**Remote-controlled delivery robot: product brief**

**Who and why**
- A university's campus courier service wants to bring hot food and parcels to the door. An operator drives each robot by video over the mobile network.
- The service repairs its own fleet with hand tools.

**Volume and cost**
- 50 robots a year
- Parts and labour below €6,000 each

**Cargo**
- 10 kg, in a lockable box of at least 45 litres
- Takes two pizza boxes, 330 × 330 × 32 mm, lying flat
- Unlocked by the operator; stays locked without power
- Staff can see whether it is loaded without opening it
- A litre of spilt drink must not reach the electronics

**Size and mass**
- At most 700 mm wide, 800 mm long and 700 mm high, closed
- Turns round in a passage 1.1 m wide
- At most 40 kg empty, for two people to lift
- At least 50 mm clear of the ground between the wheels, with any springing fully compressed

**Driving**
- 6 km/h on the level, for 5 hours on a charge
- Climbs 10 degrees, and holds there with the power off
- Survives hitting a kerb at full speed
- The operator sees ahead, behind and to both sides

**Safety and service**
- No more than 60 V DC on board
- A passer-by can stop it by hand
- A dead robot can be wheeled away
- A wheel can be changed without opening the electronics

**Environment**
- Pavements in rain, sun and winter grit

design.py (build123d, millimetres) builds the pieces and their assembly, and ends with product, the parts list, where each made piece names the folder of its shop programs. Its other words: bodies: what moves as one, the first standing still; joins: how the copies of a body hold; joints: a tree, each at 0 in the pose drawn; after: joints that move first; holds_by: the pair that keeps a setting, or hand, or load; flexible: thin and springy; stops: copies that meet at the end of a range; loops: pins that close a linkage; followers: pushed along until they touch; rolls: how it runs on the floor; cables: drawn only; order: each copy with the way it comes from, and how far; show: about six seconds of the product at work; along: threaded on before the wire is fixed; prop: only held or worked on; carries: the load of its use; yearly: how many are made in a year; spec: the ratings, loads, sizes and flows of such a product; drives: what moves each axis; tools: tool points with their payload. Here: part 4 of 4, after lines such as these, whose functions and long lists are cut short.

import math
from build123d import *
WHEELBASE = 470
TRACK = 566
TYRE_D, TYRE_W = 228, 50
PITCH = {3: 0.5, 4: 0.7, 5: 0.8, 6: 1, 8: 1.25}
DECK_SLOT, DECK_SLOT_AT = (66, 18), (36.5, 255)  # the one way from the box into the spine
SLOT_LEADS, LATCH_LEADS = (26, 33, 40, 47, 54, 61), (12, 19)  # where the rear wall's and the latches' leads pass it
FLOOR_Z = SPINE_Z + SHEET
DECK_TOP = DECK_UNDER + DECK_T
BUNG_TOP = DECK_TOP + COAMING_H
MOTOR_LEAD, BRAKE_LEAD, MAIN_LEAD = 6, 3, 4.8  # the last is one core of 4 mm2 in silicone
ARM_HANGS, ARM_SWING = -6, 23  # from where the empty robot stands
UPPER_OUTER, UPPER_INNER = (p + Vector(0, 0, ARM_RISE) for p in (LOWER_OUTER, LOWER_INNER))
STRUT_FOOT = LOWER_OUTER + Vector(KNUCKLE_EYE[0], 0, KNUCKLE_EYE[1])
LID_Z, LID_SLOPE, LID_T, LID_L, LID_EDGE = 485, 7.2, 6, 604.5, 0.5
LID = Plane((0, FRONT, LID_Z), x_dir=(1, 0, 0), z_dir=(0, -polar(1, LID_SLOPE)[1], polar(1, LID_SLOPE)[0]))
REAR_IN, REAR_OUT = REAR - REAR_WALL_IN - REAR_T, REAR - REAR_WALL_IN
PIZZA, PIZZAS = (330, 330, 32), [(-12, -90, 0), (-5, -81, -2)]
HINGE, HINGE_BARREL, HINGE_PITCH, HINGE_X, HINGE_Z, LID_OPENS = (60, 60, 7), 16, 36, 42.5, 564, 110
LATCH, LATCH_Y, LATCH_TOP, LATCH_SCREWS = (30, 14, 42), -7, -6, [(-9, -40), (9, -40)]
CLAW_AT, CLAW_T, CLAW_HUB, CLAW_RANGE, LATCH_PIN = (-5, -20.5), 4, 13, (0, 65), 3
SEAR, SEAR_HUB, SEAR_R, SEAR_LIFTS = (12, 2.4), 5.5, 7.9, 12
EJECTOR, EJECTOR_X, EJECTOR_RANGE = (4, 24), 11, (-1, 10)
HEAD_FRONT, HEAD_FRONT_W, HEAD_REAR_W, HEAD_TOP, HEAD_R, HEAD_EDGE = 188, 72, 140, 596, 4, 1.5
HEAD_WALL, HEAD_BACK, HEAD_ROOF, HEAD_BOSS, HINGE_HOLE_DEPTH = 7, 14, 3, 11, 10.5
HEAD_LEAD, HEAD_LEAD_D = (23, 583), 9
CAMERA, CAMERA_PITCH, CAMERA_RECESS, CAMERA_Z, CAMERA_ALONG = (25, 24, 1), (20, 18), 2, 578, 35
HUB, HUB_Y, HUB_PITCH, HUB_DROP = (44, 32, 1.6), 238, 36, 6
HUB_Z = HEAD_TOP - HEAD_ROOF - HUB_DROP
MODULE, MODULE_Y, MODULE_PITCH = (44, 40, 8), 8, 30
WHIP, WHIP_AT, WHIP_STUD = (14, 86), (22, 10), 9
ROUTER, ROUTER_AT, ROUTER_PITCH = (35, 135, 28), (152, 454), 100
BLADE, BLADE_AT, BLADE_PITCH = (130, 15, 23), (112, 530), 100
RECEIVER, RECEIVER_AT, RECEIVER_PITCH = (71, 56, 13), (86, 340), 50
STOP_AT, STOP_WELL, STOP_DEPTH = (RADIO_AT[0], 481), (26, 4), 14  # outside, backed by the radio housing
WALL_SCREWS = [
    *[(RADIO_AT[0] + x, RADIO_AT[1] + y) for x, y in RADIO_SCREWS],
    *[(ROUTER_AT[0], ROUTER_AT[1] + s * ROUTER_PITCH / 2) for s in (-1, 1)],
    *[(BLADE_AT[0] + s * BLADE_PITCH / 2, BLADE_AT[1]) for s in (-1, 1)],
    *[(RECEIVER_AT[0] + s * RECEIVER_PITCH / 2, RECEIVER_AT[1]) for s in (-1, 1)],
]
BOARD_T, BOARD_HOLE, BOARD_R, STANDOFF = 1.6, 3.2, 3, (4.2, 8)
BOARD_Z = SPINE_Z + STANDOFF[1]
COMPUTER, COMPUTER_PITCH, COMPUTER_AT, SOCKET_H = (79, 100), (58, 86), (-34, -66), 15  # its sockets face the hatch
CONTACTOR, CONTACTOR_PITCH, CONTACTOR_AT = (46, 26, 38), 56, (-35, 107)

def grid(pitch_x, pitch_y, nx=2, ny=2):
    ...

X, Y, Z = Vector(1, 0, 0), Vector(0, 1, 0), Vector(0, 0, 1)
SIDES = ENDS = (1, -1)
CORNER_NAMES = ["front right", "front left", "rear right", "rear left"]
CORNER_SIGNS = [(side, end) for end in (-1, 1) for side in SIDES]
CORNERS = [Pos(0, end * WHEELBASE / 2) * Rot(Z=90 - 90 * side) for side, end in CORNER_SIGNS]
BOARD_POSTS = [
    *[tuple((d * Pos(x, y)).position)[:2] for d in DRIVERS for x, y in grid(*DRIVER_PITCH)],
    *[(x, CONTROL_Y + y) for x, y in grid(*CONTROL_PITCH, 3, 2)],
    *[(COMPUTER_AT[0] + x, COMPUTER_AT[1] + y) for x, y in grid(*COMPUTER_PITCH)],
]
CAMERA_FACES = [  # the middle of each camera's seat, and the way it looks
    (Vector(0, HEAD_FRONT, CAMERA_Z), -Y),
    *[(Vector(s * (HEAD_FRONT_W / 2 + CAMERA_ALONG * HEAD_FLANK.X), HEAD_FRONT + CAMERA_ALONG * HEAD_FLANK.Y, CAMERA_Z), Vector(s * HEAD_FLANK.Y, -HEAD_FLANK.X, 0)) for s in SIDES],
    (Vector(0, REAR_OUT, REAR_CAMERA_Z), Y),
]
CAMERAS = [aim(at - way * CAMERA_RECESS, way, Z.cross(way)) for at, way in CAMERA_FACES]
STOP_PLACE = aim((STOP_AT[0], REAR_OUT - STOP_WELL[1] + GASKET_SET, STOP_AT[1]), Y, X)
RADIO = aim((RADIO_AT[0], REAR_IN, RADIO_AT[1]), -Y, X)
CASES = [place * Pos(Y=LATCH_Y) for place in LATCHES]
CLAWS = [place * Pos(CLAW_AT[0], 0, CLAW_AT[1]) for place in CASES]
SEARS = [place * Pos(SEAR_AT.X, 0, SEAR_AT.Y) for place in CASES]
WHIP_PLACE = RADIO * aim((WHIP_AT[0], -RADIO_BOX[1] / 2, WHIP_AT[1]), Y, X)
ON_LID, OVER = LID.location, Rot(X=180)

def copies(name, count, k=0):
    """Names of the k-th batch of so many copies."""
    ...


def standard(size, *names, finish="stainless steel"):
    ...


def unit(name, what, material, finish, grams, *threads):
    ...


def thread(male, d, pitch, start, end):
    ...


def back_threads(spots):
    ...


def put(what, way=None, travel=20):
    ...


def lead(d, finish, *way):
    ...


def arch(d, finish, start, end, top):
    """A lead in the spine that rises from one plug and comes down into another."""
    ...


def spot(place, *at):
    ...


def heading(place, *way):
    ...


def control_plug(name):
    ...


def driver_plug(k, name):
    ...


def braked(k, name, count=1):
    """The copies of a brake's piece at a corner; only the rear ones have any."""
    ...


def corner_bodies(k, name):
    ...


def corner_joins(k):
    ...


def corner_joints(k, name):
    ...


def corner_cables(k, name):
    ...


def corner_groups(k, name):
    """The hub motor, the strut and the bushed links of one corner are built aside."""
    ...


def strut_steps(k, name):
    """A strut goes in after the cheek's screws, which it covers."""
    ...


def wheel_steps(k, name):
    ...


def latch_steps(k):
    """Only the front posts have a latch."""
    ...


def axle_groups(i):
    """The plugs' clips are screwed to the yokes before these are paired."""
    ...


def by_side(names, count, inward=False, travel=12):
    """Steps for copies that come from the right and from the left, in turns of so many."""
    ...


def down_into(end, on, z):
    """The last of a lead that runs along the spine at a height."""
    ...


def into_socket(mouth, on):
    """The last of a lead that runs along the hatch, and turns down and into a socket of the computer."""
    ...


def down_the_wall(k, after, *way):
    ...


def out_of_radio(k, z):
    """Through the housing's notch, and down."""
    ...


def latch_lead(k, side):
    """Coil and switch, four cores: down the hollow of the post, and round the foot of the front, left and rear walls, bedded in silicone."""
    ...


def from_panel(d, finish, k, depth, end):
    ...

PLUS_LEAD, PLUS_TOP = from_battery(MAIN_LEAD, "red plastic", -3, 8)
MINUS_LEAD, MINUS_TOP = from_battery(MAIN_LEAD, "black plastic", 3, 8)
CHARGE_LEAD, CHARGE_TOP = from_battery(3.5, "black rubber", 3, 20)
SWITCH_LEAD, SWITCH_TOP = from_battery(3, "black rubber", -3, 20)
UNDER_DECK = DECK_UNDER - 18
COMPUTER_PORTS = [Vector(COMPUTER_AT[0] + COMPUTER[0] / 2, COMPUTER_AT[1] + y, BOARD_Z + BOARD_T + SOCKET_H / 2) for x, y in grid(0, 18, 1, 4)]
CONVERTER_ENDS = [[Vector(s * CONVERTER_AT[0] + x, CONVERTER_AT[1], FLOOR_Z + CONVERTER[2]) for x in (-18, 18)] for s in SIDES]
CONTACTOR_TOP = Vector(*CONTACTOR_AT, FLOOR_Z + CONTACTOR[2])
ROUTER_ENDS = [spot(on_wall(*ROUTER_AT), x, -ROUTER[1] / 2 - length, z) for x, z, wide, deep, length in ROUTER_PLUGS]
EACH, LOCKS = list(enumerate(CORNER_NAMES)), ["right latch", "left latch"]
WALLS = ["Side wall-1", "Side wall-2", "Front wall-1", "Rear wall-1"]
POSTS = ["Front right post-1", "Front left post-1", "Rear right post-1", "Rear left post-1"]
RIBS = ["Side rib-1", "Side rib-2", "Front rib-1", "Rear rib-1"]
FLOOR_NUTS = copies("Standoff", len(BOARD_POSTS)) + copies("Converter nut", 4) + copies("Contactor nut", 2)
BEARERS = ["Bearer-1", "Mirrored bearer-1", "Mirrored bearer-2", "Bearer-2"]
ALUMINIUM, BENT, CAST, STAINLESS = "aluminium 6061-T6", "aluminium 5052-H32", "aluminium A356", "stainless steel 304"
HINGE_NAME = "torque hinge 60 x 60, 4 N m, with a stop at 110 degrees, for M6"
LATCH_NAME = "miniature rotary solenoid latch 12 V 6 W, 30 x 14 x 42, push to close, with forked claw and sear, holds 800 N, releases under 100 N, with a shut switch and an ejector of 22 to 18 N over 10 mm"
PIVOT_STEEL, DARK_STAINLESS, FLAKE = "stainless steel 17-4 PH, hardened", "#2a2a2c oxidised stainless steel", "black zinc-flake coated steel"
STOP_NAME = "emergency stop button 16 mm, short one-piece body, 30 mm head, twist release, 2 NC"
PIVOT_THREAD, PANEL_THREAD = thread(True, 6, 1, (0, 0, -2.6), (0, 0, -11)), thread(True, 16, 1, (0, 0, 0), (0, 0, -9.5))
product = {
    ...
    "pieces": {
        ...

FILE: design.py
        **unit("Converter", "potted DC-DC converter 36 V to 12 V 3 A", "aluminium case, potted", "aluminium", 50),
        **unit("Contactor", "sealed DC contactor 60 V 50 A, with magnetic blow-out, coil 12 V 3 W", "pbt case", "black plastic", 110),
        **unit("Cable gland", "dome-nut cable gland with an M12 x 1.5 thread, for a 6 mm cable, nylon", "pa6", "black plastic", 4, thread(True, 12, 1.5, (0, 0, 0), (0, 0, -7))),
        **unit("Brake gland", "dome-nut cable gland with an M12 x 1.5 thread and an insert for two 3 mm cables, nylon", "pa6", "black plastic", 4, thread(True, 12, 1.5, (0, 0, 0), (0, 0, -7))),
        **unit("Gland nut", "locknut M12 x 1.5, nylon", "pa6", "black plastic", 1, thread(False, 12, 1.5, (0, 0, 0), (0, 0, 5))),
        "Grommet": {"bought": "rubber grommet for a 20 mm hole, 20 x 15, 2 mm panel", "material": "rubber", "finish": "black rubber", "grams": 2, "flexible": True},
        **unit("Lid grommet", "split cable grommet for a 9 mm hole, bore 3.5", "silicone", "black rubber", 0.5), **unit("Panel gasket", "sealing washer 16 x 19 x 1, nbr", "rubber", "black rubber", 0.1),
        **unit("Stop button", STOP_NAME, "pa6", "yellow plastic", 8, PANEL_THREAD), **unit("Stop button head", STOP_NAME, "pa6", "red plastic", 6),
        **unit("Power switch", "key switch 16 mm, key comes out on and off, 48 V 2 A, IP67", "stainless steel", "stainless steel", 20, PANEL_THREAD),
        **unit("Charge socket", "round panel socket 16 mm, front mounting, 3 pins, 125 V 7 A", "zinc alloy, nickel plated", "nickel", 12, PANEL_THREAD),
        **unit("Panel nut", "panel nut M16 x 1", "brass, nickel plated", "nickel", 2.5, thread(False, 16, 1, (0, 0, 0), (0, 0, 3))),
        **unit("Latch", LATCH_NAME, "steel", "blackened steel", 42), **unit("Latch bolt", LATCH_NAME, "steel", "nickel", 5),
        **unit("Latch sear", LATCH_NAME, "steel", "nickel", 1.2), **unit("Latch ejector", LATCH_NAME, "steel", "nickel", 2.5),
        **unit("Hatch screw", "security button head screw M4 x 8, pin hex, A2", STAINLESS, "blackened steel", 1.3, thread(True, 4, PITCH[4], (0, 0, 0), (0, 0, -8))),
        **unit("Head screw", "button head sealing screw M4 x 12, A2, with a captive silicone ring under its head", STAINLESS, DARK_STAINLESS, 1.7, thread(True, 4, PITCH[4], (0, 0, 0), (0, 0, -12))),
        **unit("Upper hinge screw", "security countersunk screw M6 x 16, pin hex, A2", STAINLESS, "stainless steel", 4.6, thread(True, 6, PITCH[6], (0, 0, -3.7), (0, 0, -16))),
        **unit("Lower hinge screw", "security countersunk screw M6 x 25, pin hex, A2", STAINLESS, "stainless steel", 6.3, thread(True, 6, PITCH[6], (0, 0, -3.7), (0, 0, -25))),
        **unit("Radio module", "Wi-Fi module, USB 5 V 1 W, in a can 44 x 40 x 8", "aluminium case", "aluminium", 18, *back_threads(grid(MODULE_PITCH, 0, 2, 1))),
        **unit("Router", "5G router 12 V 6 W with five stub aerials and plugged leads", "aluminium case", "#2a2c2e paint", 210, *back_threads(grid(0, ROUTER_PITCH, 1, 2))),
        **unit("Blade aerial", "satellite navigation aerial, active, bar 130 x 23 x 15", "ASA", "#2a2c2e plastic", 35, *back_threads(grid(BLADE_PITCH, 0, 2, 1))),
        **unit("Whip aerial", "Wi-Fi whip aerial 86 x 14, M6 stud", "TPE", "#2a2c2e plastic", 15, thread(True, 6, 1, (0, 0, 0), (0, 0, WHIP_STUD))),
        **unit("Receiver", "satellite and inertial navigation receiver, USB 5 V 1 W", "aluminium case", "#8f9294 paint", 70, *back_threads(grid(RECEIVER_PITCH, 0, 2, 1))),
        **unit("Camera board", "USB camera module 25 x 24, wide angle, sealed, 5 V 1 W", "circuit board", "#3fae3a plastic", 2.5),
        **unit("Camera lens", "USB camera module 25 x 24, wide angle, sealed, 5 V 1 W", "glass in a metal barrel", "#b9b8a4 paint", 1.5),
        **unit("Camera hub", "USB hub board, four ports, 5 V, conformally coated", "circuit board", "green plastic", 8),
        **unit("Fixed leaf", HINGE_NAME, "zinc die-cast", "black paint", 125), **unit("Moving leaf", HINGE_NAME, "zinc die-cast", "black paint", 83),
        "Pizza box": {"bought": "pizza box 330 x 330 x 32", "material": "card", "finish": "white paper", "grams": 110, "prop": True},
        **standard("BEARING 6203", "Bearing inner ring", "Bearing outer ring", finish="steel"), **standard("ISO2338 6x70", "Yoke dowel", finish="steel"), **standard("ISO2338 3x8", "Stator pin", finish="steel"),
        **standard("ISO7380 M3x6", "Board screw", "Converter screw", "Contactor screw", "Striker screw"), **standard("ISO7380 M3x8", "Module screw", finish=FLAKE),
        **standard("ISO7380 M3x12", "Wall screw"), **standard("ISO7380 M3x20", "Hall screw", "Latch screw"),
        **standard("ISO7380 M4x8", "Clamp screw", "Pan screw", finish=FLAKE), **standard("ISO7380 M4x10", "End screw", "Clip screw", finish=FLAKE),
        **standard("ISO7380 M4x12", "Cover screw", "Brake screw", "Post screw", finish=FLAKE), **standard("ISO7380 M8x20", "Cheek screw", finish=FLAKE),
        **standard("ISO7380 M5x16", "Yoke screw", finish=FLAKE), **standard("ISO4762 M6x25", "Axle screw", finish=FLAKE),
        **standard("ISO10642 M3x6", "Cap screw", finish=FLAKE), **standard("ISO10642 M5x12", "Deck screw"), **standard("TAPPING 2.2x6.5", "Camera screw", "Hub screw"),
        **standard("ISO4035 M6", "Aerial nut", "Hinge nut"), **standard("STANDOFF M3x8", "Standoff"),
        **standard("CLINCH M3", "Converter nut", "Contactor nut"), **standard("CLINCH M4", "Clamp nut", "Pan nut", "End nut", "Hatch nut"), **standard("CLINCH M5", "Deck nut"),
        **standard("INSERT M3x4", "Striker insert", finish="brass"), **standard("INSERT M3x6", "Latch insert", finish="brass"), **standard("INSERT M4x8", "Post insert", "Head insert", finish="brass"),
    },
    "bodies": {
        "chassis": ["Spine-1"],
        **{body: names for k, name in EACH for body, names in corner_bodies(k, name).items()},
        "lid": ["Lid-1", "Head-1", "Head gasket-1", "Lid grommet-1", "Camera hub-1", *RIBS, *[n for name, count in (
            ("Striker", 2), ("Striker screw", 4), ("Striker insert", 4), ("Head insert", 4), ("Head screw", 4), ("Camera board", 4), ("Camera lens", 4), ("Camera screw", 16), ("Hub screw", 2),
            ("Moving leaf", 2), ("Upper hinge screw", 4), ("Hinge nut", 4)) for n in copies(name, count)]],
        **{f"{name} {part}": [f"Latch {part}-{k + 1}"] for k, name in enumerate(LOCKS) for part in ("bolt", "sear", "ejector")},
    },
    # Every screw without a locking nut goes in with medium threadlocker; at the polycarbonate it is a dry nylon patch.
    # The pivots go in with barrier paste where they lie in aluminium, the axles with grease; each brake is screwed down on a film of sealant.
    "joins": [
        *[join for k, name in EACH for join in corner_joins(k)],
        *[[n, "Spine-1", "press"] for n in FLOOR_NUTS + copies("Hatch nut", 4) + copies("Pan nut", 6) + copies("Deck nut", 6)],
        *[[f"Deck nut-{7 + k}", bearer, "press"] for k, bearer in enumerate(BEARERS)],
        *[[n, plate, "press"] for k, plate in enumerate(("Front plate-1", "Rear plate-1")) for n in copies("End nut", 4, k)],
        *[[n, f"Battery clamp-{k + 1}", "press"] for k in range(2) for n in copies("Clamp nut", 2, k)],
        ["Rear bung-1", "Rear coaming-1", "press"], ["Lid grommet-1", "Lid-1", "press"], *[[n, "Deck-1", "press"] for n in copies("Drain valve", 4)],
        # The knurled inserts are melted in
        *[[n, post, "press"] for k, post in enumerate(POSTS) for n in copies("Post insert", 2, k)],
        *[[n, post, "press"] for k, post in enumerate(POSTS[:2]) for n in copies("Latch insert", 2, k)],
        *[[n, "Head-1", "press"] for n in copies("Head insert", 4)], *[[n, "Lid-1", "press"] for n in copies("Striker insert", 4)],
        # The ribs are bonded with clear polyurethane; tape keeps the hinge bar in place until its screws are in.
        *[[n, "Lid-1", "glue"] for n in RIBS], *[[n, "Rear rib-1", "glue"] for n in RIBS[:2]], ["Hinge bar-1", "Rear wall-1", "glue"],
        # Walls, posts, coaming, drains and cameras are bedded in neutral silicone; seal, gasket, pad, cushions and filters have adhesive backs.
        # Spine and pan are vented and only keep off splashes, so the pack is a sealed one and the boards made here are varnished.
        *[[wall, POSTS[k], "glue"] for wall, posts in (("Side wall-1", (0, 2)), ("Side wall-2", (1, 3)), ("Front wall-1", (0, 1)), ("Rear wall-1", (2, 3))) for k in posts],
        *[[n, "Deck-1", "glue"] for n in [*WALLS, *POSTS, "Rear coaming-1"]], *[[n, "Head-1", "glue"] for n in ["Head gasket-1", *copies("Camera board", 4)]],
        *[["Lid seal-1", n, "glue"] for n in WALLS + POSTS], *[[n, "Battery pan-1", "glue"] for n in ["Battery pad-1", *copies("Battery cushion", 2)]],
        ["Vent filter-1", "Front plate-1", "glue"], ["Vent filter-2", "Rear plate-1", "glue"],
        ["Grommet-1", "Spine-1", "snap"], ["Pizza box-1", "Deck-1", "rests"], ["Pizza box-2", "Pizza box-1", "rests"],
    ],
    "joints": [
        *[joint for k, name in EACH for joint in corner_joints(k, name)],
        *[{"name": name, "type": "hinge", "on": "chassis", "moves": f"{name} sear", "at": list(place.position), "axis": list(heading(place, 0, -1, 0)), "range": [0, SEAR_LIFTS]} for name, place in zip(LOCKS, SEARS)],
        *[{"name": f"{name} claw", "type": "hinge", "on": "chassis", "moves": f"{name} bolt", "at": list(place.position), "axis": list(heading(place, 0, -1, 0)), "range": list(CLAW_RANGE)} for name, place in zip(LOCKS, CLAWS)],
        *[{"name": f"{name} ejector", "type": "slide", "on": "chassis", "moves": f"{name} ejector", "at": list(spot(place, EJECTOR_X, 0, LATCH_TOP)), "axis": list(LID.z_dir), "range": list(EJECTOR_RANGE)} for name, place in zip(LOCKS, CASES)],
        {"name": "lid", "type": "hinge", "on": "chassis", "moves": "lid", "at": [0, REAR_OUT + HINGE_BARREL / 2, HINGE_Z], "axis": [-1, 0, 0], "range": [0, LID_OPENS],
         "after": dict.fromkeys(LOCKS, SEAR_LIFTS), "holds_by": ["Moving leaf-1", "Fixed leaf-1"]},
    ],
    "loops": [{"between": [f"{name} {link}", f"{name} knuckle"], "at": list(spot(CORNERS[k], at)), "axis": [0, 1, 0]} for k, name in EACH for link, at in (("upper arm", UPPER_OUTER), ("rod", STRUT_FOOT))],
    "stops": [
        *[{"joint": f"{name} suspension", "at": at, "between": [f"Strut rod-{k + 1}", f"Strut barrel-{k + 1}"]} for k, name in EACH for at in (ARM_HANGS, ARM_SWING)],
        {"joint": "lid", "at": 0, "between": ["Lid-1", "Lid seal-1"]}, {"joint": "lid", "at": LID_OPENS, "between": ["Moving leaf-1", "Fixed leaf-1"]},
    ],
    "followers": [
        *[{"joint": f"{name} ejector", "between": [f"Latch ejector-{k + 1}", "Lid-1"], "toward": 1} for k, name in enumerate(LOCKS)],
        *[{"joint": f"{name} claw", "between": [f"Latch bolt-{k + 1}", f"Striker-{k + 1}"], "toward": 1} for k, name in enumerate(LOCKS)],
    ],
    "rolls": {"along": [0, -1, 0], "wheels": [[f"{name} wheel", f"Tyre-{k + 1}"] for k, name in EACH]},
    "drives": [
        # Direct drive: 0.95 N m per ampere; 840 degrees a second is 6 km/h. With 10 kg, 10 degrees of slope ask 2.1 N m, 1 m/s2 more 1.2, turning on the spot 7.
        *[{"joint": f"{name} wheel", "by": [f"Stator stack-{k + 1}", f"Rotor ring-{k + 1}"], "rated": 5, "peak": 14, "speed": 840, "brake": bool(braked(k, "Brake"))} for k, name in EACH],
        # A latch's solenoid moves only the sear. The claw's spring turns it open as the lid rises, the striker turns it shut, and the sear's spring locks it without current.
        *[{"joint": name, "by": [f"Latch-{k + 1}", f"Latch sear-{k + 1}"], "rated": 0.1, "peak": 0.2, "speed": 300} for k, name in enumerate(LOCKS)],
    ],
    "tools": [{"on": "Deck-1", "at": [0, PIZZAS[0][1], DECK_TOP], "payload_kg": 10}],
    "carries": [{"on": ["Deck-1"], "newtons": 100}],
    # Rails
    #   36 V (30 to 42), 40 A: battery, through its own protection, which the key switch wakes. The charge socket goes to the pack's charge port, whose diode keeps its pins dead.
    #     Plus and minus, and the contactor's two leads, are single 4 mm2 silicone cores, good for over 45 A: more than the 31 A drawn, F1 and F2 together, or the pack's limit.
    #   36 V drives, 4 x 6.5 A: fuse F1 (30 A), the contactor, and a 10 A fuse for each driver, once K2 has charged their capacitors. A diode round the contactor lets braking current back to the pack.
    #   36 V auxiliary, 5 A: fuse F2, straight from the battery, to both converters, the brakes and the control board's regulator; on through the resetting fuse F3 and the bus cable to the drivers' logic.
    #   12 V, 3 A each: converter 1 for the computer and its fan, converter 2 for the router. 12 V, 1.5 A on the control board for contactor, relay, latches and the gate drivers of its switches.
    #   5 V, 2 A: the computer's USB ports, for cameras, receiver and Wi-Fi module.
    # Each motor: its own driver, three phases (15 A peak) and five Hall wires in one cable through the axle. Drivers and control board share a CAN bus.
    # A driver draws 6.5 A at most, so the peak torque is there up to 2 km/h, and 7 N m at 6. Its logic is fed by the bus or by its own rail, whichever is up.
    # Brakes: the control board's "brake" plugs. Their springs hold the robot whenever it is parked, stopped, switched off, flat or cut off from its operator.
    #   Switched off and with both levers thrown, the robot can be wheeled away. A lever's switch opens its coil's circuit; the controller sees that and doesn't drive.
    # Stop button: the "stop" plug. One contact drops contactor and precharge relay; the other is the enable line, without which the brakes shut, the drivers short their motors and the controller waits for a new start.
    # Latches and their shut switches: the "lock" plugs; the robot doesn't drive until both are shut. Cameras: hub in the head, one lead to the computer. Receiver, Wi-Fi module and router: the computer.
    "cables": [
        *[cable for k, name in EACH for cable in corner_cables(k, name)],
        PLUS_LEAD, MINUS_LEAD, CHARGE_LEAD, SWITCH_LEAD,
        *[arch(MAIN_LEAD, finish, top, control_plug("battery") + X * s * 3.6, FLOOR_Z + 44) for s, finish, top in ((-1, "red plastic", PLUS_TOP), (1, "black plastic", MINUS_TOP))],
        *from_panel(3, "black rubber", 0, 32, SWITCH_TOP), *from_panel(3.5, "black rubber", 1, 18, CHARGE_TOP),
        *[arch(MAIN_LEAD, "red plastic", control_plug("contactor") + X * s * 3.6, CONTACTOR_TOP + Vector(s * CONTACTOR[0] / 4, 0, 3), FLOOR_Z + 62) for s in SIDES],
        arch(2.5, "yellow plastic", control_plug("coil"), CONTACTOR_TOP + Vector(-6, 9, 0), FLOOR_Z + 56),
        arch(3, "blue plastic", control_plug("bus"), driver_plug(1, "bus"), FLOOR_Z + 40),
        *[arch(3, "blue plastic", driver_plug(a, "bus"), driver_plug(b, "bus"), FLOOR_Z + top) for a, b, top in ((1, 0, 34), (0, 2, 60), (2, 3, 34))],
        arch(3, "blue plastic", control_plug("computer"), (COMPUTER_AT[0] + 4 - COMPUTER[0] / 2, COMPUTER_AT[1] + 15, BOARD_Z + BOARD_T + 8.5), FLOOR_Z + 52),
        *[arch(3.5, "red plastic", control_plug(f"converter {k + 1}"), ends[0], FLOOR_Z + 58) for k, ends in enumerate(CONVERTER_ENDS)],
        lead(3, "yellow plastic", ("chassis", CONVERTER_ENDS[0][1], Z), ("chassis", CONVERTER_ENDS[0][1] + Vector(0, 40, 40), Y), *into_socket(COMPUTER_PORTS[0], Y)),
        *[cable for k, side in enumerate(SIDES) for cable in latch_lead(k, side)],
        # The loop at the foot of the head's lead pays out as the lid opens.
        *down_the_wall(0, into_socket(COMPUTER_PORTS[1], -Y), ("lid", (0, HUB_Y, HUB_Z - HUB[2]), -Z), ("lid", spot(ON_LID, *HEAD_LEAD, LID_T + 2), -LID.z_dir), ("lid", spot(ON_LID, *HEAD_LEAD, -4), -LID.z_dir),
                       *[("chassis", at, way) for at, way in (((23, 256, 535), -Z), ((12, 250, 345), -Z), ((-20, 238, 299), -X), ((-42, 216, 298), -Y), ((-8, 196, 301), X), ((26, 239, BUNG_TOP + 15), Y))]),
        *down_the_wall(1, down_into(control_plug("stop"), -Y, UNDER_DECK), ("chassis", spot(STOP_PLACE, 0, 0, -STOP_DEPTH - 6), X), *out_of_radio(1, -2.2)),
        *down_the_wall(2, into_socket(COMPUTER_PORTS[2] + Z * 4, -Y), ("chassis", spot(RADIO, 14, MODULE_Y - MODULE[1] / 2, 17), -Z), *out_of_radio(2, 2.2)),
        *down_the_wall(3, into_socket(COMPUTER_PORTS[2] - Z * 4, -Y), ("chassis", (RECEIVER_AT[0] - RECEIVER[0] / 2, REAR_IN - 7, RECEIVER_AT[1] + 10), -X), ("chassis", (SLOT_LEADS[3] - 9, REAR_IN - 9, RECEIVER_AT[1] - 4), -Z)),
        *[cable for k, start, after in ((5, ROUTER_ENDS[0], into_socket(COMPUTER_PORTS[3], -Y)), (4, ROUTER_ENDS[1], down_into(CONVERTER_ENDS[1][1], -Y, UNDER_DECK)))
          for cable in down_the_wall(k, after, ("chassis", start, -Z), ("chassis", (start.X - 30, start.Y - 9, BUNG_TOP + 10), -X), ("chassis", (SLOT_LEADS[k] + 16, DECK_SLOT_AT[1] - 2, BUNG_TOP + 14 + 5 * (5 - k)), -X))],
        lead(2, "light grey plastic", ("chassis", (RECEIVER_AT[0], REAR_IN - 3, BLADE_AT[1] - BLADE[1] / 2), -Z), ("chassis", (RECEIVER_AT[0], REAR_IN - 3, RECEIVER_AT[1] + RECEIVER[1] / 2), -Z)),
        lead(1.5, "light grey plastic", ("chassis", spot(WHIP_PLACE, 0, 0, WHIP_STUD), Z), ("chassis", spot(RADIO, 19, MODULE_Y - MODULE[1] / 2, 17), Z)),
        *[lead(1.5, "white plastic", ("lid", spot(c, 0, 0, -3), heading(c, 0, 0, -1)), ("lid", spot(c, 0, 0, CAMERA_RECESS - HEAD_BACK), heading(c, 0, 0, -1)), ("lid", (x, HUB_Y + y, HUB_Z - HUB[2] - 4), Z))
          for c, (x, y) in zip(CAMERAS, ((7, -11), (7, 11), (-7, -11), (-7, 11)))],
    ],
    "order": [
        *[group for k, name in EACH for group in corner_groups(k, name)], *axle_groups(0), *axle_groups(1),
        {"group": "front end", "steps": [put("Front plate-1"), put("Vent filter-1", Y, 40), *by_side(copies("End nut", 4), 2, inward=True)]},
        {"group": "rear end", "steps": [put("Rear plate-1"), put("Vent filter-2", -Y, 40), *by_side(copies("End nut", 4, 1), 2, inward=True), put(copies("Panel gasket", 2), Y, 10),
                                        put(["Power switch-1", "Charge socket-1"], Y, 40), put(copies("Panel nut", 2), -Y, 40)]},
        *[{"group": f"bearer {k + 1}", "steps": [put(bearer), put(f"Deck nut-{7 + k}", -Z, 5)]} for k, bearer in enumerate(BEARERS)],
        *[{"group": f"clamp {k + 1}", "steps": [put(f"Battery clamp-{k + 1}"), put(copies("Clamp nut", 2, k), Z, 5)]} for k in range(2)],
        {"group": "battery", "steps": [put("Battery pan-1"), put(["Battery pad-1", *copies("Battery cushion", 2)], Z, 70), put("Battery-1", Z, 70), put(["@clamp 1", "@clamp 2"], Z, 70), put(copies("Clamp screw", 4), -Z)]},
        *[{"group": f"post {k + 1}", "steps": [put(post), put(copies("Post insert", 2, k), -Z, 10), *latch_steps(k)]} for k, post in enumerate(POSTS)],
        {"group": "radio", "steps": [put("Radio housing-1"), put("Radio module-1", Y, 25), put(copies("Module screw", 2), -Y), put("Whip aerial-1", -Z), put("Aerial nut-1", Z, 6)]},
        {"group": "equipment wall", "steps": [
            put("Rear wall-1"), put("Panel gasket-3", Y, 10), put(["Stop button-1", "Stop button head-1"], Y, 30), put("Panel nut-3", -Y),
            put(["@radio", "Router-1", "Blade aerial-1", "Receiver-1", "Hinge bar-1"], -Y), put(copies("Wall screw", len(WALL_SCREWS)), Y)]},
        {"group": "deck", "steps": [put("Deck-1"), put([*[f"@post {k + 1}" for k in range(4)], "Rear coaming-1"], Z), put(copies("Post screw", 8) + copies("Drain valve", 4), -Z)]},
        {"group": "head", "steps": [
            put("Head-1"), put(["Head gasket-1", *copies("Head insert", 4)], -LID.z_dir, 10), put(copies("Hinge nut", 4), -Z, 25), put("Camera hub-1", -Z, 35), put(copies("Hub screw", 2), -Z, 35),
            *[step for k, (at, way) in enumerate(CAMERA_FACES) for step in (put([f"Camera board-{k + 1}", f"Camera lens-{k + 1}"], way, 10), put(copies("Camera screw", 4, k), way, 10))]]},
        {"group": "lid", "steps": [
            put("Lid-1"), put(RIBS[:3] + copies("Striker insert", 4), -LID.z_dir, 10), put([RIBS[3], *copies("Striker", 2)], -LID.z_dir, 30), put(copies("Striker screw", 4), -LID.z_dir, 30),
            put("Lid grommet-1", LID.z_dir, 10), put("@head", LID.z_dir), put(copies("Head screw", 4), -LID.z_dir)]},
        put("Spine-1"),
        put(FLOOR_NUTS + copies("Deck nut", 6), -Z, 10), put(copies("Hatch nut", 4), -X, 12), *by_side(copies("Pan nut", 6), 3, inward=True),
        put("Grommet-1", Z, 10), put([*copies("Cable gland", 4), "Brake gland-1"], -Z, 10), put(copies("Gland nut", 5), Z, 10),
        put(["@axle 1", "@axle 2"], -Z, 60), put(copies("Saddle screw", 8), Z), *by_side(copies("Cheek screw", 16), 8, travel=22), *by_side(copies("Cheek nut", 16), 8, inward=True),
        *[step for k, name in EACH for step in strut_steps(k, name)],
        put(copies("Motor driver", 4) + copies("Converter", 2) + ["Contactor-1", "Control board-1"], Z, 90), put(["Computer-1", "Computer cooler-1"], Z, 90),
        put(copies("Board screw", len(BOARD_POSTS)) + copies("Converter screw", 4) + copies("Contactor screw", 2), Z),
        put("@battery", -Z, 30), *by_side(copies("Pan screw", 6), 3),
        *[step for k, name in EACH for step in wheel_steps(k, name)],
        put("@deck", Z), put(copies("Deck screw", 10)[:6], Z), *[{"put": [f"@bearer {k + 1}"], "path": [[0, -8 * end, 0], [40 * side, 0, 0]]} for k, (side, end) in enumerate(CORNER_SIGNS)],
        put(copies("Deck screw", 10)[6:], Z),
        put("Rear bung-1", Z, 10), put(["Side wall-1", "Side wall-2", "Front wall-1"], Z, 270), put("@equipment wall", Z, 270), put("Lid seal-1", Z),
        put("Pizza box-1", Z, 280), put("Pizza box-2", Z, 250),
        put(["Fixed leaf-1", "Moving leaf-1"], Y), put(["Fixed leaf-2", "Moving leaf-2"], Y), put(copies("Lower hinge screw", 4), Y, 30),
        # The claws stand open as the lid comes down, and its strikers turn them shut.
        put("@lid", LID.z_dir, 70), put(copies("Upper hinge screw", 4), Y),
        # The box's leads are plugged together through the spine's open rear end; the fuses go in through the hatch.
        put("@front end", -Y, 45), put("@rear end", Y, 45), *by_side(copies("End screw", 8), 2),
        {"put": ["Hatch-1"], "path": [[5, 0, 0], [0, 0, -3], [40, 0, 0]]}, put(copies("Hatch screw", 4), X),
    ],
    "show": [
        {"move": {"roll": 600}, "seconds": 1.6},
        {"move": {"roll": 750, **{f"{name} suspension": ARM_SWING - 6 for name in CORNER_NAMES[:2]}}, "seconds": 0.5},
        {"move": {"roll": 950, **{f"{name} suspension": (ARM_SWING - 6) * (k > 1) for k, name in EACH}}, "seconds": 0.5},
        {"move": {"roll": 1100, **{f"{name} suspension": 0 for name in CORNER_NAMES}}, "seconds": 0.6},
        {"move": dict.fromkeys(LOCKS, SEAR_LIFTS), "seconds": 0.3}, {"move": {"lid": LID_OPENS - 5}, "seconds": 1.4},
        {"move": {"lid": 0}, "seconds": 1.2}, {"move": dict.fromkeys(LOCKS, 0), "seconds": 0.3},
    ],
    "spec": {"grams": 29000, "size": [TRACK + TYRE_W, WHEELBASE + TYRE_D, HEAD_TOP], "volts": 36, "watts": 90, "run_hours": 5},
}
